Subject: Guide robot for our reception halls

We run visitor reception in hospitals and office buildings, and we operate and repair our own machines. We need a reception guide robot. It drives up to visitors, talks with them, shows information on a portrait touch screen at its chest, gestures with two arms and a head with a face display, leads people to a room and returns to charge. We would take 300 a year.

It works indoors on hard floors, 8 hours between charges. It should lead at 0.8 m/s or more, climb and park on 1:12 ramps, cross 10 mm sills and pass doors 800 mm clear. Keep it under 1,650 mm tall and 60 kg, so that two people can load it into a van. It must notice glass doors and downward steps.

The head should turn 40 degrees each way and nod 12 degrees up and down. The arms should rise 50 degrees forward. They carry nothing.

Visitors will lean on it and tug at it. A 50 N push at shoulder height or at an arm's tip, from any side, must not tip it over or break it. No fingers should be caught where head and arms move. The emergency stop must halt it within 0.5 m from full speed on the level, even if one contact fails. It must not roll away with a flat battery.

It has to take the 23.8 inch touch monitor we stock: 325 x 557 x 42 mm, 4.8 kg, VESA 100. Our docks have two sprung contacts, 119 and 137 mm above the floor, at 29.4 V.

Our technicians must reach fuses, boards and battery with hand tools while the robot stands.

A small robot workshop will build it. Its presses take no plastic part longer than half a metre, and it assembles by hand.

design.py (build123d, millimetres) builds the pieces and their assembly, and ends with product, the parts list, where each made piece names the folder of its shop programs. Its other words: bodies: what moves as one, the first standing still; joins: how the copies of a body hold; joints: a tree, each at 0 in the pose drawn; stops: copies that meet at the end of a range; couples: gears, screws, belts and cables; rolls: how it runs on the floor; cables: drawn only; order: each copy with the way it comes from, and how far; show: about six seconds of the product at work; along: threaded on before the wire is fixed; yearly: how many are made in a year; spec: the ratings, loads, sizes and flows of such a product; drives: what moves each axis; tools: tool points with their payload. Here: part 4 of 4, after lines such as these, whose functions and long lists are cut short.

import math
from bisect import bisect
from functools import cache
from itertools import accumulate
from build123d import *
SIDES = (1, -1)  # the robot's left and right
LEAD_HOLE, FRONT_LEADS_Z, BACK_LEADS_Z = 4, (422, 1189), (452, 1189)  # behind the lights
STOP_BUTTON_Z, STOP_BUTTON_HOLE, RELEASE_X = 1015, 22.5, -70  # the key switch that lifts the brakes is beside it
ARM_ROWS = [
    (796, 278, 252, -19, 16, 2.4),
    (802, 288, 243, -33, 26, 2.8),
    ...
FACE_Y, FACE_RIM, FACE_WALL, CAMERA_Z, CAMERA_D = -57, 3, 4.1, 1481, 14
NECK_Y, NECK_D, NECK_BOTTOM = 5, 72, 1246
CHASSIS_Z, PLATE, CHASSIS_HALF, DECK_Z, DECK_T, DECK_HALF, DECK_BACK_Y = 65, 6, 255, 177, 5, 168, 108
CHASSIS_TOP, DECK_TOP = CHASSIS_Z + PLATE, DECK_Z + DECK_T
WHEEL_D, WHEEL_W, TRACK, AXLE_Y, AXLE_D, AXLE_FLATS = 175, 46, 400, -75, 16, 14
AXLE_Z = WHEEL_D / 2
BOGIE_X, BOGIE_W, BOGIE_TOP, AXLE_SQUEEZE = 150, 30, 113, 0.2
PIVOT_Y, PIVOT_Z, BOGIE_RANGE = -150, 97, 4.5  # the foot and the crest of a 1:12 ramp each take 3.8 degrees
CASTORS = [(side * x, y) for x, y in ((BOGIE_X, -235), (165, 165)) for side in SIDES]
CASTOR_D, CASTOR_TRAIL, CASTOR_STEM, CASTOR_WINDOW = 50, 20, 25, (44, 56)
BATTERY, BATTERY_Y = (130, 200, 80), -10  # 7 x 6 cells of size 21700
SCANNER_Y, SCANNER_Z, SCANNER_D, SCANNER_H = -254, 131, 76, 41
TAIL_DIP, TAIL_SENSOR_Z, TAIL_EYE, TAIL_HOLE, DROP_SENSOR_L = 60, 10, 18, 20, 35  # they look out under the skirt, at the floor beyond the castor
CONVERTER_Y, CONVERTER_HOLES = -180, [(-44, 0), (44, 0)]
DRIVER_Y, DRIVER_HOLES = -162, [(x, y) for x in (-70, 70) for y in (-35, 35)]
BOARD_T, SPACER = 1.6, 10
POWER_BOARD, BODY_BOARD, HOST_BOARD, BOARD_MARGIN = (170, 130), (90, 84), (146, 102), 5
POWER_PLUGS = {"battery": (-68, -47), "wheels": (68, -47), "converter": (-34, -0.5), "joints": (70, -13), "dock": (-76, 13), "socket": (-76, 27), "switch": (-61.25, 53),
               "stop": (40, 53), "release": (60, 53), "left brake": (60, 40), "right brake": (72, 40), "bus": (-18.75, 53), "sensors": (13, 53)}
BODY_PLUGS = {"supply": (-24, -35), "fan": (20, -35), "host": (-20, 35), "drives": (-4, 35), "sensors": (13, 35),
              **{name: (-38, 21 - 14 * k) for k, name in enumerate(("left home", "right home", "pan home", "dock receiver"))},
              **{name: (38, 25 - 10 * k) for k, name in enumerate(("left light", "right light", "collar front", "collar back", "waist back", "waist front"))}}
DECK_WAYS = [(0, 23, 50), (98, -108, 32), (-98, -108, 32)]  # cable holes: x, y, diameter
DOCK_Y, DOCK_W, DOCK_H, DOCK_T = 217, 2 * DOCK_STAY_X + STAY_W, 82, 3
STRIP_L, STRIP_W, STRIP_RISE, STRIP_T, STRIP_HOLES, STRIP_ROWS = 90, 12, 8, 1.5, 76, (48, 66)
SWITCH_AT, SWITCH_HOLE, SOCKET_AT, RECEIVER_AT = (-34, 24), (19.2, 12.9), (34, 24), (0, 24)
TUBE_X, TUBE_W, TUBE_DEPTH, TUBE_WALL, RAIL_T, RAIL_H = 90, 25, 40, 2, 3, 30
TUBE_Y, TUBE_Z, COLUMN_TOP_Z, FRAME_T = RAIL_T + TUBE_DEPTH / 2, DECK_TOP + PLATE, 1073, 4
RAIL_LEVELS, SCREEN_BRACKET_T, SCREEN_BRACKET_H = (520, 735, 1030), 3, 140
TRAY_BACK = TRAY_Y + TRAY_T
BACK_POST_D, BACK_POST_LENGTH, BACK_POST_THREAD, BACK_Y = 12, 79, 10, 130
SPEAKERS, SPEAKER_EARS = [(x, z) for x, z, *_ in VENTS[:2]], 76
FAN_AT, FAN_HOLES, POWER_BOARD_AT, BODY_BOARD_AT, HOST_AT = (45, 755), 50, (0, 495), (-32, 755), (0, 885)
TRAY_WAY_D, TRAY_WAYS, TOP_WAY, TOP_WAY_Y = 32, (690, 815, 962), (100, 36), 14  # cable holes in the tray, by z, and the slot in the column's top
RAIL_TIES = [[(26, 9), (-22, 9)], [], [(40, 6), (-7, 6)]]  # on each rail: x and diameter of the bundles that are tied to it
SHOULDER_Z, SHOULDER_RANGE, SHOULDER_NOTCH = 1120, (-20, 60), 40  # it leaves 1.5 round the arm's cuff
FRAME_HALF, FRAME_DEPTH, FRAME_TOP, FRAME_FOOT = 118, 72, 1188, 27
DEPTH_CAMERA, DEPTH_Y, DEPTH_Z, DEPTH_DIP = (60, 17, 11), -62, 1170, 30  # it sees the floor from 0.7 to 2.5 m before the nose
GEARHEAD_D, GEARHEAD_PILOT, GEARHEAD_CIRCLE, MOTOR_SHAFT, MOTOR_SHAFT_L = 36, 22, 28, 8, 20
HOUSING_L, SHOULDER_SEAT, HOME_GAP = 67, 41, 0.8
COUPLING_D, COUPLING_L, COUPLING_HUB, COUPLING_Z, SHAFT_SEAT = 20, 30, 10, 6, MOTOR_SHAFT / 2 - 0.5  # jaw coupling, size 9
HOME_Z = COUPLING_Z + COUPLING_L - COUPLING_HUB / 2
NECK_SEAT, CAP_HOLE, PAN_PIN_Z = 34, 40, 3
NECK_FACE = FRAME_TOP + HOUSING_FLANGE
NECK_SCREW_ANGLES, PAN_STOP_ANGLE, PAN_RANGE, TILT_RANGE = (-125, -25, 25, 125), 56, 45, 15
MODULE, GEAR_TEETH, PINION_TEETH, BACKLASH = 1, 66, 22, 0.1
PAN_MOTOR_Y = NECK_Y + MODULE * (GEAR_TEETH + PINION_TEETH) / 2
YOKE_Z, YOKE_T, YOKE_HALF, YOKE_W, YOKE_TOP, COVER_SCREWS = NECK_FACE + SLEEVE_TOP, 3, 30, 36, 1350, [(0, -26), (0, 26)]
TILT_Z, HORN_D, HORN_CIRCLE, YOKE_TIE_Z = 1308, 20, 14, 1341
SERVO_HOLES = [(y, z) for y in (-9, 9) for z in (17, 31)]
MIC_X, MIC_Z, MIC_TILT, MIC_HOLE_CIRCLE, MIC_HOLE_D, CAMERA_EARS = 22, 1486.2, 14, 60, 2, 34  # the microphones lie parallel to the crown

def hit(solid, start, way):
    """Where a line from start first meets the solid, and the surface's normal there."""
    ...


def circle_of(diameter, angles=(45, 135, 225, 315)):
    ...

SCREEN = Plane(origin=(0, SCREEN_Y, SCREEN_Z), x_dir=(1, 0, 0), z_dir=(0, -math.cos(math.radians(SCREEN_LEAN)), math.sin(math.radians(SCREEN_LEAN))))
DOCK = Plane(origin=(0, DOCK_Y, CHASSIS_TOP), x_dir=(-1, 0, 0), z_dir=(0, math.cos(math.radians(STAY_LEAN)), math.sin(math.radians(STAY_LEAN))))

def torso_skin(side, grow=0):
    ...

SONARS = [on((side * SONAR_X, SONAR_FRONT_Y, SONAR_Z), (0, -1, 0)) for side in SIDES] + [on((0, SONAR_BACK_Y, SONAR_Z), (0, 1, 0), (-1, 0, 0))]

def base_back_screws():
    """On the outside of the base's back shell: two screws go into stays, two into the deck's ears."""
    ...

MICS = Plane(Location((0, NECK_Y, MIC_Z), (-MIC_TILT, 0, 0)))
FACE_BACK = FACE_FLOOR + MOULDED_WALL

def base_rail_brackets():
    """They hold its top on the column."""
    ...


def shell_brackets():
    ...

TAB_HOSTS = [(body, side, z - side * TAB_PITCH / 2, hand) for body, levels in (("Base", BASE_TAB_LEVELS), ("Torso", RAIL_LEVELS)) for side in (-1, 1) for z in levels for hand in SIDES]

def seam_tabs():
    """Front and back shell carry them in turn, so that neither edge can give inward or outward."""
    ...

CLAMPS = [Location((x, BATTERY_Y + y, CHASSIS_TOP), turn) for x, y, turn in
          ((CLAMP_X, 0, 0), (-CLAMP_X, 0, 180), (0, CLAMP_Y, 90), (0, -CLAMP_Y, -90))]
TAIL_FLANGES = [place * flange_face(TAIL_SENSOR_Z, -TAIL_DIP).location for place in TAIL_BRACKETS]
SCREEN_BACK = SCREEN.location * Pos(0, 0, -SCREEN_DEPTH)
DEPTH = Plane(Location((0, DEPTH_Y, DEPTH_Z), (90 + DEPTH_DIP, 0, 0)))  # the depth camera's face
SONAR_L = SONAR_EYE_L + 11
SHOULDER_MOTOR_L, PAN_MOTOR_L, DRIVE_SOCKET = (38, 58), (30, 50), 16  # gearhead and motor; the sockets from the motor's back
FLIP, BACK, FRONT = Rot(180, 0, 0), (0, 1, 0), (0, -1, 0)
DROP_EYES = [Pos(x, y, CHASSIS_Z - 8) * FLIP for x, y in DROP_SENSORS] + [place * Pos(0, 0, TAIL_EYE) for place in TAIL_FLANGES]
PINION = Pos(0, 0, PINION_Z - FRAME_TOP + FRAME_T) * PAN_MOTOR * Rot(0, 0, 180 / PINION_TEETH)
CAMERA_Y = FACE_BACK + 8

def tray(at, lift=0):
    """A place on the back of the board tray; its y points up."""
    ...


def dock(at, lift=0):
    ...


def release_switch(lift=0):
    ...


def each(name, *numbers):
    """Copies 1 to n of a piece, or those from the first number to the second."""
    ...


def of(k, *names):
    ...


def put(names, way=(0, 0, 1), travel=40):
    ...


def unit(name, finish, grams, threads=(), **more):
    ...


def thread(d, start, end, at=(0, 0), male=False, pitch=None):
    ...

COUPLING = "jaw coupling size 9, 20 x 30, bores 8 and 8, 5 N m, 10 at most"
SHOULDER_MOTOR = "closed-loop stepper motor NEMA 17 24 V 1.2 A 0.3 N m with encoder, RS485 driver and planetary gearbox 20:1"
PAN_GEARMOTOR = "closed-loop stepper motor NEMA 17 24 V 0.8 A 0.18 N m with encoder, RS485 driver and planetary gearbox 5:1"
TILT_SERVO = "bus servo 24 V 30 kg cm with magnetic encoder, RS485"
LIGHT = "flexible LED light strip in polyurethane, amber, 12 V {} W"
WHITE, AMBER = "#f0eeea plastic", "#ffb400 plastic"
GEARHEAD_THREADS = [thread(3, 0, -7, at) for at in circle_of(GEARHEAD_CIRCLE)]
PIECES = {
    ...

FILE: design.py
    **{name: unit("panel nut M22 x 1.5", "black plastic", 2, [thread(22, 0, 5, pitch=1.5)]) for name in ("Stop button nut", "Key switch nut")},
    "Waist light front": unit(LIGHT.format(2), AMBER, 27, material="TPU"),
    "Waist light back": unit(LIGHT.format(1.6), AMBER, 22, material="TPU"),
    "Collar light front": unit(LIGHT.format(1.2), AMBER, 25, material="TPU"),
    "Collar light back": unit(LIGHT.format(1.3), AMBER, 26, material="TPU"),
    "Arm light": unit(LIGHT.format(1.4), AMBER, 35, material="TPU"),
    "Shoulder motor": unit(SHOULDER_MOTOR, "black paint", 560, GEARHEAD_THREADS),
    "Shoulder motor shaft": unit(SHOULDER_MOTOR, "steel", 12),
    # A hand of 23 N at the arm's tip turns gearbox and stepper backward (7.5 N m); the driver then lets go, and the home switch finds the arm again.
    "Coupling hub": unit(COUPLING, "aluminium", 9, [{**thread(4, 0, 0), "from": [0, COUPLING_D / 2, COUPLING_HUB / 2], "to": [0, MOTOR_SHAFT / 2, COUPLING_HUB / 2]}]),
    "Coupling spider": unit(COUPLING, "red plastic", 2, material="TPU"),
    "Pan motor": unit(PAN_GEARMOTOR, "black paint", 430, GEARHEAD_THREADS),
    "Pan motor shaft": unit(PAN_GEARMOTOR, "steel", 12),
    "Tilt servo": unit(TILT_SERVO, "black plastic", 70, [thread(3, 0, -7, (z, y)) for y, z in SERVO_HOLES]),
    "Tilt servo horn": unit(TILT_SERVO, "aluminium", 5, [thread(3, 6, 0.5, at) for at in circle_of(HORN_CIRCLE)]),
}

# Past the controller's range a shoulder's cross pin meets its lugs, the gear's pin the pan stop pins, and a stop bar the yoke.
HANDS = ((1, 1, "left"), (2, -1, "right"))  # copy number, side, name
BODIES, JOINTS, JOINS, DRIVES = {"base": []}, [], [], []
for k, side, hand in HANDS:
    pair, Hand = (2 * k - 1, 2 * k), hand.capitalize()
    BODIES[f"{hand} bogie"] = (of(k, "Bogie arm", "Axle cap", "Hub motor stator", "Hub motor brake", "Castor stem", "Castor nut") + each("Pivot bush", *pair)
                               + each("Axle screw with thread lock", 4 * k - 3, 4 * k))
    BODIES[f"{hand} wheel"] = of(k, "Hub motor rotor", "Tyre")
    BODIES[f"{hand} arm"] = (of(k, "Shoulder motor shaft", "Coupling spider", "Shoulder shaft", "Shoulder spacer", "Shoulder circlip", "Shoulder cross pin", "Arm spine", "Arm light") + each("Coupling hub", *pair)
                             + each("Shoulder bearing inner ring", *pair) + each("Coupling set screw with thread lock", *pair) + each("Spine screw with thread lock", *pair) + each("Arm screw", 3 * k - 2, 3 * k)
                             + each("Spine dowel", *pair) + of(1, f"{Hand} arm front shell", f"{Hand} arm back shell"))
    JOINTS += [{"name": f"{hand} suspension", "type": "hinge", "on": "base", "moves": f"{hand} bogie", "at": [side * BOGIE_X, PIVOT_Y, PIVOT_Z], "axis": [1, 0, 0], "range": [-BOGIE_RANGE, BOGIE_RANGE]},
               {"name": f"{hand} wheel", "type": "hinge", "on": f"{hand} bogie", "moves": f"{hand} wheel", "at": [side * TRACK / 2, AXLE_Y, AXLE_Z], "axis": [1, 0, 0]},
               {"name": f"{hand} shoulder", "type": "hinge", "on": "base", "moves": f"{hand} arm", "at": [side * (FRAME_HALF + (SHOULDER_SEAT + HOUSING_L) / 2), 0, SHOULDER_Z], "axis": [-1, 0, 0], "range": SHOULDER_RANGE}]
    DRIVES += [{"joint": f"{hand} wheel", "by": of(k, "Hub motor stator", "Hub motor rotor"), "rated": 5, "peak": 12, "speed": 655, "brake": True},
               {"joint": f"{hand} shoulder", "by": of(k, "Shoulder motor", "Shoulder motor shaft"), "rated": 3.5, "peak": 4.8, "speed": 45}]
    JOINS += [[bush, f"Bogie arm-{k}", "press"] for bush in each("Pivot bush", *pair)]
    JOINS += [[name, "Chassis plate-1", "press"] for name in each("Block dowel", *pair)] + [[name, "Chassis plate-1", "snap"] for name in each("Bogie buffer", *pair)]
    JOINS += [[name, f"Shoulder housing-{k}", "press"] for name in each("Shoulder bearing outer ring", *pair)]
    JOINS += [[name, f"Shoulder shaft-{k}", "press"] for name in each("Shoulder bearing inner ring", *pair) + of(k, "Shoulder cross pin") + each("Spine dowel", *pair)]
    JOINS += [[name, "Shoulder frame-1", "press"] for name in each("Housing dowel", *pair)]
    JOINS += [[f"Shoulder circlip-{k}", f"Shoulder shaft-{k}", "snap"], [f"Arm light-{k}", f"Arm spine-{k}", "glue"]]
    JOINS += [[f"Column tube-{k}", name, "weld"] for name in of(1, "Column foot", "Column top", "Base rail", "Lower rail", "Middle rail", "Upper rail", "Screen bracket")]  # MIG fillets
    JOINS += [[nut, f"{Hand} head bracket-1", "press"] for nut in each("Clinch nut", 3 * k - 2, 3 * k)]
for k, ((x, y), body) in enumerate(zip(CASTORS, ("left bogie", "right bogie", "base", "base")), 1):
    BODIES[f"castor fork {k}"], BODIES[f"castor wheel {k}"] = of(k, "Castor fork"), of(k, "Castor wheel")
    JOINTS += [{"name": f"castor swivel {k}", "type": "hinge", "on": body, "moves": f"castor fork {k}", "at": [x, y, CHASSIS_Z - 9], "axis": [0, 0, 1]},
               {"name": f"castor wheel {k}", "type": "hinge", "on": f"castor fork {k}", "moves": f"castor wheel {k}", "at": [x, y + CASTOR_TRAIL, CASTOR_D / 2], "axis": [1, 0, 0]}]
BODIES["pan pinion"] = of(1, "Pan motor shaft", "Pan pinion", "Pinion set screw with thread lock")
BODIES["neck"] = (of(1, "Neck sleeve", "Neck spacer", "Neck circlip", "Pan gear", "Gear set screw with thread lock", "Neck cover", "Left yoke half", "Right yoke half", "Tilt servo", "Tilt bearing outer ring")
                  + ["Neck grommet-1", "Pan stop pin-3", "Cable tie-3"] + each("Neck bearing inner ring", 2) + each("Yoke screw with thread lock", 4) + each("Neck cover screw", 2) + each("Servo screw with thread lock", 4))
BODIES["head"] = (of(1, "Tilt servo horn", "Tilt bearing inner ring", "Tilt pin", "Tilt pin screw with thread lock", "Left head bracket", "Right head bracket", "Microphone array",
                     "Head front shell", "Head back shell", "Face window", "Face display", "Camera")
                  + each("Stop bar", 2) + each("Stop bar screw with thread lock", 4) + each("Horn screw with thread lock", 4) + each("Clinch nut", 6)
                  + each("Microphone screw", 2) + each("Microphone gasket", 6) + each("Camera screw", 2) + each("Face screw", 4) + each("Head screw", 4))
JOINTS += [{"name": "head pan", "type": "hinge", "on": "base", "moves": "neck", "at": [0, NECK_Y, NECK_FACE - NECK_SEAT / 2], "axis": [0, 0, 1], "range": [-PAN_RANGE, PAN_RANGE]},
           {"name": "pan pinion", "type": "hinge", "on": "base", "moves": "pan pinion", "at": [0, PAN_MOTOR_Y, FRAME_TOP - 8], "axis": [0, 0, 1]},
           {"name": "head tilt", "type": "hinge", "on": "neck", "moves": "head", "at": [0, NECK_Y, TILT_Z], "axis": [1, 0, 0], "range": [-TILT_RANGE, TILT_RANGE]}]
DRIVES += [{"joint": "head pan", "by": of(1, "Pan motor", "Pan motor shaft"), "rated": 1.5, "peak": 2.1, "speed": 60},
           {"joint": "head tilt", "by": of(1, "Tilt servo", "Tilt servo horn"), "rated": 1, "peak": 2.9, "speed": 40}]
BRACKET_HOSTS = ["Base front shell-1"] * 6 + ["Torso front shell-1"] * 6
for k, host in enumerate(BRACKET_HOSTS, 1):
    JOINS += [[f"Shell bracket-{k}", host, "glue"], [f"Shell bracket-{k}", f"Bracket insert-{k}", "overmould"]]
TAB_SHELLS = [f"{body} {'front' if side < 0 else 'back'} shell-1" for body, side, *_ in TAB_HOSTS]
JOINS += [[f"Seam tab-{k}", shell, "glue"] for k, shell in enumerate(TAB_SHELLS, 1)]
JOINS += [[name, "Microphone array-1", "glue"] for name in each("Microphone gasket", 6)]
JOINS += [[*of(1, a, b), how] for a, b, how in (
    ("Waist band front", "Torso front shell", "glue"), ("Waist band back", "Torso back shell", "glue"), ("Waist light front", "Torso front shell", "glue"),
    ("Waist light back", "Torso back shell", "glue"), ("Collar light front", "Torso front shell", "glue"), ("Collar light back", "Torso back shell", "glue"),
    ("Shoulder cap front", "Torso front shell", "glue"), ("Shoulder cap back", "Torso back shell", "glue"), ("Chest window", "Torso front shell", "glue"),
    ("Face window", "Head front shell", "glue"), ("Face display", "Head front shell", "glue"),
    ("Power switch", "Dock panel", "snap"), ("Neck circlip", "Neck sleeve", "snap"), ("Tilt bearing outer ring", "Right yoke half", "press"),
    ("Tilt pin", "Tilt bearing inner ring", "press"), ("Deck grommet", "Deck plate", "snap"), ("Edge strip", "Column top", "snap"),
    ("Neck grommet", "Right yoke half", "press"))]
JOINS += [[*of(k, "Battery pad", "Battery clamp"), "glue"] for k in range(1, 5)]
JOINS += [[name, "Deck plate-1", "snap"] for name in each("Wheel cable grommet", 2)] + [[name, "Board tray-1", "snap"] for name in each("Tray grommet", 3)]
JOINS += [[name, f"Column tube-{1 + k % 2}", "crimp"] for k, name in enumerate(each("Rivet nut", 6))]
JOINS += [[name, f"{plate}-1", "tie"] for name, plate in zip(each("Bundle tie", 2) + each("Cable tie", 3), ["Lower rail"] * 2 + ["Upper rail"] * 2 + ["Right yoke half"])]
SONAR_SEATS = of(1, "Left sonar seat", "Right sonar seat", "Rear sonar seat")
for k, (seat, end) in enumerate(zip(SONAR_SEATS, ("front", "front", "back")), 1):
    JOINS += [[seat, f"Base {end} shell-1", "glue"], [f"Ultrasonic sensor-{k}", seat, "glue"]]
JOINS += [[name, "Neck housing-1", "press"] for name in each("Neck bearing outer ring", 2) + each("Pan stop pin", 2)]
JOINS += [[name, "Neck sleeve-1", "press"] for name in each("Neck bearing inner ring", 2)] + [["Pan stop pin-3", "Pan gear-1", "press"]]

UP, DOWN = (0, 0, 1), (0, 0, -1)


def group(name, steps, way, travel):
    return [{"group": name, "steps": steps}, put(f"@{name}", way, travel)]


def bearing(name, k):
    return of(k, f"{name} bearing outer ring", f"{name} bearing inner ring")


def bonded_brackets(first, last):
    """Brackets are moulded round their inserts, and bonded in one by one."""
    places = [Plane(place) for place in shell_brackets()]
    return [step for k in range(first, last + 1) for step in group(
        f"bracket {k}", [put(f"Bracket insert-{k}"), put(f"Shell bracket-{k}", places[k - 1].z_dir, 12)], places[k - 1].y_dir, 30)]


def bonded_tabs(shell):
    return [put(f"Seam tab-{k + 1}", -place.z_dir, 20) for k, place in enumerate(seam_tabs()) if TAB_SHELLS[k] == shell]


def bonded_sonar(k):
    return [put(name, -Plane(SONARS[k - 1]).z_dir) for name in (SONAR_SEATS[k - 1], f"Ultrasonic sensor-{k}")]


def tail_sensor_steps(k):
    out = Plane(TAIL_FLANGES[k - 1]).z_dir
    return group(f"tail sensor {k}", [put(f"Drop sensor bracket-{k}"), put(f"Drop sensor-{4 + k}", -out), put(f"Drop sensor nut-{3 + 2 * k}", out), put(f"Drop sensor nut-{4 + 2 * k}", -out)], -out, 40)


def bogie_steps(k, side):
    out, inward = (side, 0, 0), (-side, 0, 0)
    return group(f"bogie {k}", [put(f"Bogie arm-{k}"), put(f"Pivot bush-{2 * k - 1}", out), put(f"Pivot bush-{2 * k}", inward), put(f"Pivot pin-{k}", out, 60),
                                put(f"Pivot block-{k}", inward), put(f"Pivot screw with thread lock-{k}", inward),
                                put(of(k, "Hub motor stator", "Hub motor brake", "Hub motor rotor", "Tyre"), out, 60),
                                put(f"Axle cap-{k}", DOWN), put(each("Axle screw with thread lock", 4 * k - 3, 4 * k), DOWN)], UP, 200)


def shoulder_steps(k, side):
    out, inward = (side, 0, 0), (-side, 0, 0)
    return [put(each("Housing dowel", 2 * k - 1, 2 * k), out), {"put": of(k, "Shoulder motor", "Shoulder motor shaft"), "path": [[-side * 24, 0, 0], [0, -80, 0]]}, put(each("Motor screw with thread lock", 4 * k - 3, 4 * k), out),
            put(each("Coupling hub", 2 * k - 1, 2 * k) + [f"Coupling spider-{k}"], out), put(f"Coupling set screw with thread lock-{2 * k - 1}", BACK),
            *group(f"shoulder {k}", [
                put(f"Shoulder housing-{k}"), put(bearing("Shoulder", 2 * k - 1), out), put(f"Shoulder spacer-{k}", inward, 70), put(bearing("Shoulder", 2 * k), inward, 70),
                *group(f"shaft {k}", [put(f"Shoulder shaft-{k}"), put(f"Shoulder cross pin-{k}", DOWN), put(each("Spine dowel", 2 * k - 1, 2 * k), BACK)], out, 60),
                put(f"Shoulder circlip-{k}", inward, 60)], out, 50),
            put(each("Housing screw with thread lock", 4 * k - 3, 4 * k), out, 70), put(f"Coupling set screw with thread lock-{2 * k}", BACK), put(f"Home switch-{k}", BACK), put(f"Home switch nut-{k}", BACK)]


def arm_steps(k, side, hand):
    return [put(f"Arm spine-{k}", BACK), put(each("Spine screw with thread lock", 2 * k - 1, 2 * k), BACK), put(f"Arm light-{k}", (side, 0, 0.3)),
            put(f"{hand.capitalize()} arm front shell-1", FRONT, 150), put(f"{hand.capitalize()} arm back shell-1", BACK, 150), put(each("Arm screw", 3 * k - 2, 3 * k), BACK, 70)]


def order():
    screen_out, dock_out, release_out = SCREEN.z_dir, DOCK.z_dir, Plane(release_switch()).z_dir
    return [
        put("Chassis plate-1"),
        put(each("Block dowel", 4) + each("Bogie buffer", 4)),
        put(each("Drop sensor", 4)), put(each("Drop sensor nut", 4)), put(each("Spacer post", 4)), put(each("Post screw", 4), DOWN),
        *[step for k, side, _ in HANDS for step in bogie_steps(k, side)], put(each("Block screw with thread lock", 4), DOWN),
        *[put(of(k, "Castor stem", "Castor fork", "Castor wheel"), DOWN) for k in range(1, 5)], put(each("Castor nut", 4)),
        *[step for k in range(1, 5) for step in tail_sensor_steps(k)], put(each("Sensor bracket screw", 8)),
        put("Battery-1"), *[step for k in range(1, 5) for step in group(f"clamp {k}", [put(f"Battery clamp-{k}"), put(f"Battery pad-{k}", -Plane(CLAMPS[k - 1]).x_dir)], UP, 100)],
        put(each("Battery clamp screw", 8), UP, 100),
        put("Converter-1"), put(each("Converter screw", 2)),
        *group("scanner", [put("Scanner stand-1"), put("Laser scanner-1"), put(each("Scanner screw", 4), DOWN, 70)], UP, 60), put(each("Stand screw", 4), UP, 110),
        put(each("Rear stay", 4)), put(each("Stay screw", 8)),
        *group("deck", [put("Deck plate-1"), put(["Deck grommet-1"] + each("Wheel cable grommet", 2)),
                        put("Slot floor-1", DOWN), put(each("Slot floor screw", 4), DOWN), put("Wheel driver-1"), put(each("Driver screw", 4))], UP, 60),
        put(each("Block screw with thread lock", 5, 8)),
        *group("column", [put("Column foot-1"), put(each("Column tube", 2)), put("Column top-1"), put(of(1, "Base rail", "Lower rail", "Middle rail", "Upper rail"), FRONT), put("Screen bracket-1", screen_out, 80)], UP, 60),
        put(each("Post screw", 5, 8)), put(each("Rivet nut", 6), BACK), put("Edge strip-1"),
        {"put": each("Bundle tie", 2) + each("Cable tie", 2), "in_place": "tied"},  # they are pulled tight only once the cables are laid
        *group("shoulder unit", [
            put("Shoulder frame-1"), *[step for k, side, _ in HANDS for step in shoulder_steps(k, side)],
            put(of(1, "Pan motor", "Pan motor shaft"), DOWN, 120), put(each("Motor screw with thread lock", 9, 12)),
            *group("neck bearing", [put("Neck housing-1"), put(each("Pan stop pin", 2)), put(bearing("Neck", 1), DOWN), put("Neck spacer-1"), put(bearing("Neck", 2)),
                                    put("Neck sleeve-1", UP, 50), put("Neck circlip-1", DOWN), put("Home switch-3", DOWN)], UP, 60),
            put(each("Housing screw with thread lock", 9, 12), UP, 80), put("Home switch nut-3", DOWN, 20), put("Pan pinion-1"), put("Pinion set screw with thread lock-1", Plane(PINION).x_dir),
            *group("gear", [put("Pan gear-1"), put("Pan stop pin-3", DOWN)], UP, 80), put("Gear set screw with thread lock-1", FRONT),
            *group("depth camera", [put("Depth camera bracket-1"), put("Depth camera-1", DEPTH.z_dir), put(each("Depth camera screw", 2), -DEPTH.z_dir, 10)], FRONT, 40),
            put(each("Depth bracket screw", 2))], UP, 40),
        put(each("Frame screw", 4), DOWN, 20),
        put("Chest screen-1", screen_out), put(each("Screen screw", 4), -screen_out, 150),
        *group("tray", [put("Board tray-1"), put(each("Tray grommet", 3) + each("Board spacer", 14), BACK), put(of(1, "Power board", "Body board", "Host computer"), BACK), put(each("Board screw", 14), BACK, 60),
                        put(each("Speaker", 2) + ["Fan-1"], BACK), put(each("Speaker screw", 4) + each("Fan screw", 4), BACK, 80),
                        put(each("Back post", 4), BACK), put(each("Back post screw", 4), FRONT)], BACK, 60),
        put(each("Tray screw", 6), BACK, 90),
        *group("dock panel", [put("Dock panel-1"), put(each("Charging strip", 2), dock_out), put(each("Strip screw", 4), dock_out), put(each("Strip nut", 4), -dock_out),
                              put(of(1, "Power switch", "Charging socket"), dock_out), put("Socket nut-1", -dock_out),
                              put("Dock receiver-1", dock_out), put("Dock receiver nut-1", dock_out), put("Dock receiver nut-2", -dock_out)], BACK, 60),
        put(each("Dock panel screw", 2), dock_out),
        put("Neck cover-1"), put("Left yoke half-1"),
        *group("yoke", [put("Right yoke half-1"), put(bearing("Tilt", 1), (-1, 0, 0)), put("Tilt pin-1", (1, 0, 0), 15)], UP, 60),
        put(each("Yoke screw with thread lock", 4) + each("Neck cover screw", 2), UP, 110), put("Neck grommet-1", UP, 15),
        {"put": of(1, "Tilt servo", "Tilt servo horn"), "path": [[-8, 0, 0], [0, 0, 70]]}, put(each("Servo screw with thread lock", 4), (1, 0, 0)), {"put": ["Cable tie-3"], "in_place": "tied"},
        *[step for k, side, hand in HANDS for step in group(f"{hand} head bracket", [
            put(f"{hand.capitalize()} head bracket-1"), put(f"Clinch nut-{3 * k - 2}", DOWN, 10), put(each("Clinch nut", 3 * k - 1, 3 * k), FRONT, 10)], (side, 0, 0), 50)],
        put(each("Horn screw with thread lock", 4), (1, 0, 0)), put("Tilt pin screw with thread lock-1", (-1, 0, 0)),
        put("Stop bar-1", BACK), put("Stop bar-2", FRONT), put(each("Stop bar screw with thread lock", 2), (1, 0, 0)), put(each("Stop bar screw with thread lock", 3, 4), (-1, 0, 0)),
        put("Microphone array-1", MICS.z_dir), put(each("Microphone screw", 2) + each("Microphone gasket", 6), MICS.z_dir),
        *group("face", [put("Head front shell-1"), put(of(1, "Face display", "Camera"), BACK), put(each("Camera screw", 2), BACK), put("Face window-1", FRONT)], FRONT, 50),
        put(each("Face screw", 4), BACK), put("Head back shell-1", BACK, 160), put(each("Head screw", 4), BACK),
        *[step for k, side, hand in HANDS for step in arm_steps(k, side, hand)],
        # The shells go on last. Four screws from behind free the torso's back, and fuses, plugs and boards lie open. Four more free the base's back;
        # the battery, unplugged at the power board, slides out backward once dock panel and rear clamp are unscrewed. The robot stands all the while.
        *group("base front", [put("Base front shell-1"), *bonded_sonar(1), *bonded_sonar(2),
                              *bonded_brackets(1, 6), *bonded_tabs("Base front shell-1")], FRONT, 320),
        put(each("Bracket screw", 4), DOWN), *[put(f"Bracket screw-{k}", -Plane(place).z_dir) for k, place in enumerate(base_rail_brackets(), 5)],
        *group("base back", [put("Base back shell-1"), *bonded_sonar(3), *bonded_tabs("Base back shell-1")], BACK, 300),
        *[put(f"Cover screw-{k}", place.z_dir) for k, place in enumerate(base_back_screws(), 1)],
        *group("torso front", [put("Torso front shell-1"), put("Chest window-1", screen_out), *bonded_brackets(7, 12), *bonded_tabs("Torso front shell-1"),
                               put("Waist band front-1", FRONT, 230), put(of(1, "Waist light front", "Collar light front"), FRONT, 230), put("Shoulder cap front-1", UP, 50)], FRONT, 260),
        put(each("Bracket screw", 7, 12), BACK),
        *group("torso back", [put("Torso back shell-1"), put("Emergency stop button-1", BACK, 60), put("Stop button nut-1", FRONT, 60),
                              put("Brake release key switch-1", release_out, 60), put("Key switch nut-1", -release_out, 60), *bonded_tabs("Torso back shell-1"),
                              put("Waist band back-1", BACK, 150), put(of(1, "Waist light back", "Collar light back"), BACK, 150), put("Shoulder cap back-1", UP, 50)], BACK, 160),
        put(each("Cover screw", 5, 8), BACK),
    ]


def cable(d, colour, *route):
    """A cable along straight runs with round corners. A body's name in the route takes the points that follow it."""
    body, points = "base", []
    for item in route:
        if isinstance(item, str):
            body = item
        else:
            points.append((body, item.position if isinstance(item, Location) else Vector(item)))
    runs = [b - a for (_, a), (_, b) in zip(points, points[1:])]
    room = [run.length if k in (0, len(runs) - 1) else run.length / 2 for k, run in enumerate(runs)]
    through = [(*points[0], runs[0])]
    for k, (body, corner) in enumerate(points[1:-1]):
        lead = min(5 * d + 8, room[k] - 0.5, room[k + 1] - 0.5)
        through += [(body, corner + run.normalized() * (way * lead), run) for way, run in ((-1, runs[k]), (1, runs[k + 1]))]
    through.append((*points[-1], runs[-1]))
    return {"d": d, "finish": f"{colour} rubber", "through": [[body, [round(v, 1) for v in at], [round(v, 3) for v in way.normalized()]] for body, at, way in through]}


def out_of(board_at, plug_at, y):
    """Out of a plug of a board on the tray, and back to that y."""
    at = (tray(board_at, SPACER + BOARD_T + 2) * Pos(*plug_at)).position
    return [at, (at.X, y, at.Z)]


def power_plug(name, y):
    return out_of(POWER_BOARD_AT, POWER_PLUGS[name], y)


def body_plug(name, y):
    return out_of(BODY_BOARD_AT, BODY_PLUGS[name], y)


def harness():
    low, middle, high = TRAY_WAYS
    ports_y, under_deck, driver_z = TRAY_BACK + SPACER + 8, DECK_Z - 13, DECK_TOP + 18
    host_bottom, host_top = HOST_AT[1] - HOST_BOARD[1] / 2, HOST_AT[1] + HOST_BOARD[1] / 2
    sonars = [[place * Pos(x, 0, -SONAR_L - z) for z in (0, 32)] for place in SONARS for x in (-12, 12)]
    converter_back, battery_back, drives_x = CONVERTER_Y + 37, BATTERY_Y + BATTERY[1] / 2, FRAME_HALF - FRAME_T - sum(SHOULDER_MOTOR_L) + DRIVE_SOCKET
    first_drive = [(drives_x, 42, 1092), (drives_x, 42, SHOULDER_Z), (drives_x, 21, SHOULDER_Z)]

    def converter(x):
        return [(x, converter_back, 90), (x, converter_back + 19, 90), (x, converter_back + 19, under_deck)]

    def tied(level, bundle, across=0, out=0):
        x, d = RAIL_TIES[level][bundle]
        return [(x + across, RAIL_T + d / 2 + out, RAIL_LEVELS[level] + way * 35) for way in (-1, 1)]

    def light_lead(side, z, run=22):
        at = hit(torso_skin(side), (0, side * 300, z), (0, -side, 0))[0]
        return [at - Vector(0, side * run, 0), at]

    def to_dock(x, at, depth):
        """Down through the waist, and in a loop that lets the dock panel be laid aside."""
        return [(x, 92, 420), (x, 92, 320), (x / 2, 135, 230), (x / 2, 135, 84), dock(at, -depth - 18), dock(at, -depth)]

    def drop(k):
        return [DROP_EYES[k] * Pos(0, 0, -DROP_SENSOR_L - z) for z in (0, 28)]

    cables = [
        cable(9, "red", *power_plug("battery", 100), (68, 100, 330), (46, 135, 240), (46, 135, 122), (46, battery_back, 122)),
        cable(9, "red", *power_plug("wheels", 100), (-68, 100, 330), (-46, 10, 235), (-46, -40, driver_z), (-46, DRIVER_Y + 48, driver_z)),
        cable(4, "red", *power_plug("converter", 96), (34, 96, 370), (14, 22, 270), (14, 22, under_deck), *converter(-30)[::-1]),
        cable(3, "black", *power_plug("switch", 104), *to_dock(52, SWITCH_AT, 15)),
        cable(3, "black", *power_plug("socket", 98), *to_dock(44, SOCKET_AT, 11)),
        *[cable(2.5, colour, *power_plug("dock", 92), *to_dock(x, (-STRIP_HOLES / 2, y), DOCK_T + 3)) for colour, x, y in zip(("black", "red"), (76, 82), STRIP_ROWS)],
        cable(3, "black", *body_plug("dock receiver", 108), (8, 108, 600), *to_dock(8, RECEIVER_AT, 30)),
        # The leads of the torso's back hang in loops: it can be set down half a metre away, and their plugs drawn from the boards.
        cable(5, "yellow", *power_plug("stop", 100), (-40, 100, 415), (-125, 80, 415), (-125, 80, 940), (-60, 58, 1050), (0, 58, 1050), (0, 58, STOP_BUTTON_Z), (0, BACK_Y - 44, STOP_BUTTON_Z)),
        cable(3, "black", *power_plug("release", 108), (-60, 108, 425), (-133, 72, 425), (-133, 72, 980), release_switch(-68), release_switch(-44)),
        cable(2, "black", *body_plug("collar back", 100), (-96, 100, 610), (-115, 90, 610), (-110, 90, 1060), (-40, 80, 1110), (0, 73, 1160), *light_lead(1, BACK_LEADS_Z[1], 9)),
        cable(2, "black", *body_plug("waist back", 84), (-105, 84, 700), (-105, 84, 320), (-20, 84, 320), *light_lead(1, BACK_LEADS_Z[0])),
        cable(5, "red", *power_plug("joints", 90), (-8, 90, 560), (6, 90, low), (6, 24, low), (40, 14, 800), *tied(2, 0), *first_drive),
        cable(4, "black", *[(side * drives_x, y, SHOULDER_Z) for side in SIDES for y in (-21, -36)[::side]]),
        cable(4, "black", (-drives_x, 21, SHOULDER_Z), (-drives_x - 4, PAN_MOTOR_Y, SHOULDER_Z), (-21, PAN_MOTOR_Y, SHOULDER_Z)),
        cable(4, "black", (21, PAN_MOTOR_Y, SHOULDER_Z), (42, PAN_MOTOR_Y, SHOULDER_Z), (42, PAN_MOTOR_Y, 1087), (4, NECK_Y, 1087), (4, NECK_Y, 1140), "neck", (4, NECK_Y, TILT_Z - 10)),
        cable(4, "red", *converter(-14), (-12, 30, under_deck), (-12, 30, 300), *tied(0, 1, 2.1), (-6, 18, 630), (-6, 18, low), (-6, 90, low), *body_plug("supply", 90)[::-1]),
        cable(4, "red", *converter(0), (0, 32, under_deck), (0, 32, 300), *tied(0, 0, 0, 2.4), (8, 22, 720), (8, 22, middle), (8, ports_y, middle), (8, ports_y, host_bottom)),
        cable(4, "red", *converter(14), (8, 14, under_deck), (8, 14, 320), *tied(0, 0, 2.1, -1.2), (14, 8, 640), SCREEN_BACK * Pos(14, -150, -40), SCREEN_BACK * Pos(14, -150, 0)),
        cable(4, "grey", (0, SCANNER_Y + 14, SCANNER_Z), (0, SCANNER_Y + 14, 113), (-42, -150, 113), (-42, -124, 113), (-42, -124, under_deck), (-8, 16, under_deck), (-8, 16, 320),
              *tied(0, 0, -2.1, -1.2), (-20, 10, 700), (-8, 18, middle), (-8, ports_y, middle), (-8, ports_y, host_bottom)),
        cable(4, "grey", (-26, DRIVER_Y + 48, driver_z), (-26, 20, driver_z), (-26, 20, 300), *tied(0, 1, -2.1), (-28, 20, 720), (0, 12, middle - 8), (0, ports_y, middle - 8), (0, ports_y, host_bottom)),
        cable(7, "grey", (9, ports_y, host_top), (9, ports_y, high), (9, 10, high), SCREEN_BACK * Pos(9, 115, -30), SCREEN_BACK * Pos(9, 115, 0)),
        # data and supply. Its plug, 12 x 6.5, goes through the neck's 16 bore before the servo's lead and the grommet.
        cable(5, "grey", (-7, ports_y, host_top), (-7, ports_y, high), (-7, RAIL_T + 3, high), tied(2, 1)[1], (-2, NECK_Y, 1120),
              "neck", (-2, NECK_Y, YOKE_Z - 9), (-2, NECK_Y, YOKE_Z + 12), *[(-24, NECK_Y, YOKE_TIE_Z + z) for z in (-13, 13)], "head", (-16, 14, 1408), (-16, FACE_BACK + 14, 1408)),
        cable(3, "grey", "head", (14, FACE_BACK + 14, 1420), (14, -18, 1420), (0, -34, 1453), (0, CAMERA_Y + 1, 1460), (0, CAMERA_Y + 1, CAMERA_Z - 8)),
        cable(3, "grey", "head", (0, FACE_BACK + 14, 1412), (0, NECK_Y, 1412), (0, NECK_Y, MIC_Z)),
        cable(3, "grey", (28, ports_y, host_top), (28, ports_y, high + 8), (0, 76, high + 8), (0, 20, high + 8), (22, 14, 1022), (22, 6, 1088), (50, -32, 1092), (50, -32, 1150),
              *[DEPTH.location * Pos(x, 0, -DEPTH_CAMERA[2] / 2) for x in (54, DEPTH_CAMERA[0] / 2)]),
        cable(3, "grey", *body_plug("host", 88), (-22, 88, host_bottom + 6), (-22, ports_y + 6, host_bottom + 6)),
        cable(3, "grey", *body_plug("drives", 96), (-28, 96, 1018), (30, 22, 1018), (30, 22, 1086), *first_drive),
        cable(3, "black", *body_plug("sensors", 104), (-14, 104, 720), (-14, 104, 600), *power_plug("bus", 104)[::-1]),
        cable(3, "black", *power_plug("sensors", 86), (-13, 86, 370), (50, 30, 260), (50, -100, 260), *sonars[1][::-1]),
        cable(3, "black", *sonars[0], *sonars[3][::-1]),
        cable(3, "black", *sonars[2], (-107, -110, 236), (-107, -110, 138), (-152, -112, 138), (-158, -184, 138), *drop(3)[::-1]),
        *[cable(3, "black", *drop(a), *drop(b)[::-1]) for a, b in ((3, 1), (0, 2))],
        cable(3, "black", *drop(1), (-70, -208, 120), (70, -208, 120), *drop(0)[::-1]),
        cable(3, "black", *drop(2), (84, -175, 135), (80, -100, 140), (80, 120, 140), *drop(6)[::-1]),
        *[cable(3, "black", *drop(a), *drop(b)[::-1]) for a, b in ((6, 4), (5, 7))],
        cable(3, "black", *drop(4), (60, 160, 110), (-60, 160, 110), *drop(5)[::-1]),
        cable(3, "black", *drop(7), (-46, 130, 122), (-46, battery_back, 122)),
        cable(3, "black", *drop(7), (-110, 140, 150), (-110, 130, 290), (-20, 120, 290), *sonars[4][::-1]),
        cable(2, "black", *body_plug("fan", 86), (FAN_AT[0], 86, 712), (FAN_AT[0], 62, 708), (FAN_AT[0], 62, FAN_AT[1] - 30)),
        cable(3, "black", *body_plug("pan home", 100), (14, 100, 1012), (14, 20, 1018), (10, 8, 1090), (0, -22, 1145), (0, -22, NECK_FACE - 22.8)),
        cable(2, "black", *body_plug("collar front", 90), (-18, 90, 1018), (-18, 20, 1022), (-12, 6, 1090), (-10, -34, 1150), (-40, -44, 1158), (-58, -54, 1180), (-40, -60, 1194), *light_lead(-1, FRONT_LEADS_Z[1], 5)),
        cable(2, "black", *body_plug("waist front", 76), (-112, 70, 700), (-112, 60, 480), (-112, -20, 450), *light_lead(-1, FRONT_LEADS_Z[0])),
    ]
    for k, side, hand in HANDS:
        x, y, _ = DECK_WAYS[k]
        to_axle = [f"{hand} bogie", (side * 92, AXLE_Y, AXLE_Z), (side * (BOGIE_X - BOGIE_W / 2 - 3), AXLE_Y, AXLE_Z)]
        cables += [
            cable(6, "black", (side * 62, DRIVER_Y + 36, driver_z), (x + side * 3, y - 4, driver_z), (x, y - 2, 135), *to_axle),
            cable(3, "black", *power_plug(f"{hand} brake", 76 + 6 * k), (-92, 76 + 6 * k, 500), (-88, 76 + 6 * k, 340), (side * 56, 20, 245), (x, y + 7, 235), (x, y + 7, 160), *to_axle),
            cable(3, "black", *body_plug(f"{hand} home", 92 - 8 * k), (side * 96, 84, 830), (side * 149, 58, 1040), *[(side * (FRAME_HALF + HOME_Z), y, SHOULDER_Z) for y in (58, SHAFT_SEAT + 33.8)]),
            cable(2, "black", *body_plug(f"{hand} light", 120 - 8 * k), (side * 104, 96, 820), (side * 165, 52, 1100), (side * 189, 26, 1140), (side * 189, 8.8, SHOULDER_Z + 8.8),
                  f"{hand} arm", (side * 248, 8.8, SHOULDER_Z + 8.8), (side * 276, 8, 1142), (side * 302, 4, 1142)),
            cable(3, "black", (side * 44, ports_y + 6, host_bottom + 6), (side * 44, 116, host_bottom + 6), (side * 52, 114, 730), (side * 52, 100, 705), (side * 52, 100, SPEAKERS[0][1] + 29)),
        ]
    return cables


product = {
    "name": "Reception guide robot with screen",
    "yearly": 300,
    "pieces": PIECES,
    "bodies": BODIES,
    "joins": JOINS,
    "joints": JOINTS,
    "drives": DRIVES,
    "tools": [{"on": f"{hand.capitalize()} arm front shell-1", "at": [side * 265, -5, ARM_ROWS[0][0]], "payload_kg": 0} for _, side, hand in HANDS],  # the arms only point
    "stops": [{"joint": f"{hand} suspension", "at": way * BOGIE_RANGE, "between": [f"Bogie arm-{k}", buffer]} for k, _, hand in HANDS for way, buffer in zip(SIDES, each("Bogie buffer", 2 * k - 1, 2 * k))],
    "couples": [{"follows": "pan pinion", "drive": "head pan", "ratio": -GEAR_TEETH / PINION_TEETH, "between": ["Pan pinion-1", "Pan gear-1"]}],
    "rolls": {"along": [0, -1, 0], "wheels": [[f"{hand} wheel", f"Tyre-{k}"] for k, _, hand in HANDS] + [[f"castor wheel {k}", f"Castor wheel-{k}"] for k in range(1, 5)]},

    # Battery rail: 25.2 V, 32 A at most, from the pack's 40 A fuse to the power board. The dock's strips and the socket charge it through diodes and a 5 A fuse
    #   (29.4 V, 3 A); a bleeder keeps each input dead without a charger. The units that are named 24 V must be bought for the pack's whole span, 21 to 29.4 V.
    # System rail: 25.2 V, 5 A fuse, closed by relay K1, whose coil the rocker switch feeds; it supplies the converter.
    # Drive rail: 25.2 V, 30 A fuse, closed by two 30 A relays in series, K2 and K3. Before K3 closes, the start relay K5 charges it through a resistor and a
    #   0.75 A fuse. It supplies the wheel driver (24 A at 21 V; two hub motors, each with one cable for phases, Hall sensors and encoder) and, behind a 5 A fuse,
    #   one cable from drive to drive: left shoulder, right shoulder, pan motor, tilt servo. Each of these has its driver and encoder built in, and RS485 from the body board.
    #   A diode across each of K2 and K3 leads what the motors generate back to the battery while the relays are open.
    # Brake rail: 2 A fuse, closed by relay K4, with a lead to each hub motor's brake: 25.2 V and 0.9 A through K5 for 0.3 s, then 12 V and 0.4 A from a converter
    #   With the rocker off, and only then, the release key feeds them while it is turned, so that staff can push the robot.
    # The stop button's first contact breaks the coils of K2 and K4, its second those of K3 and K5 and the brakes' supply: either cuts the drives and applies the
    #   brakes. The power board's controller reads both contacts, the rails behind K2, K3 and K4, the release key's feed, the dock and the socket. It closes the
    #   relays again one by one, only on a reset from the screen, and never with one welded, the key switch stuck or the charger's lead plugged in.
    # 12 V rail: 10 A, from the converter to the host, the chest screen and the body board. The body board switches six light strips and the fan, reads three
    #   home switches and the dock receiver, and feeds the RS485 chain of power board, three ultrasonic sensors, eight drop sensors and the battery's gauge.
    #   The depth camera finds steps, feet and table tops from 0.7 m off, the ultrasonic sensors glass; the drop sensors guard turning and reversing, at 0.2 m/s.
    # 5 V rail: 3 A, from the host's USB to the laser scanner, the depth camera and, through the neck, to the face display, whose hub feeds camera and microphones.
    # With everything on, the converter takes 55 W, brakes and coils 9 W and the drives 15 W on average: 80 W, or 8.5 hours on nine tenths of the pack's 756 Wh.
    # The host commands the wheel driver by CAN, and its amplifier drives the two speakers. A plated hole of the power board ties ground to the frame.
    # Leads that share a sleeve are drawn as one cable (video and USB to the chest, supply and RS485 between the drives). Each ends in a keyed plug, of which
    #   only the socket is drawn
    "cables": harness() if __name__ == "__main__" else [],
    "order": order() if __name__ == "__main__" else [],
    "show": [
        {"move": {"roll": 400}, "seconds": 1.2},
        {"light": True, "move": {"head tilt": 14, "left shoulder": 25, "right shoulder": 25}, "seconds": 0.9},
        {"move": {"head tilt": -10, "head pan": 40, "left shoulder": 60, "right shoulder": -15}, "seconds": 1.2},
        {"move": {"head tilt": 0, "head pan": -35, "left shoulder": 0, "right shoulder": 55}, "seconds": 1.6},
        {"move": {"roll": 900, "head pan": 0, "right shoulder": 0}, "seconds": 1.4},
    ],
    "spec": {"size": [617, 545, 1508], "grams": 48000, "volts": 25.2, "watts": 80, "run_hours": 8,
             "mates": [["Screen bracket-1", "VESA 100"]]},
}
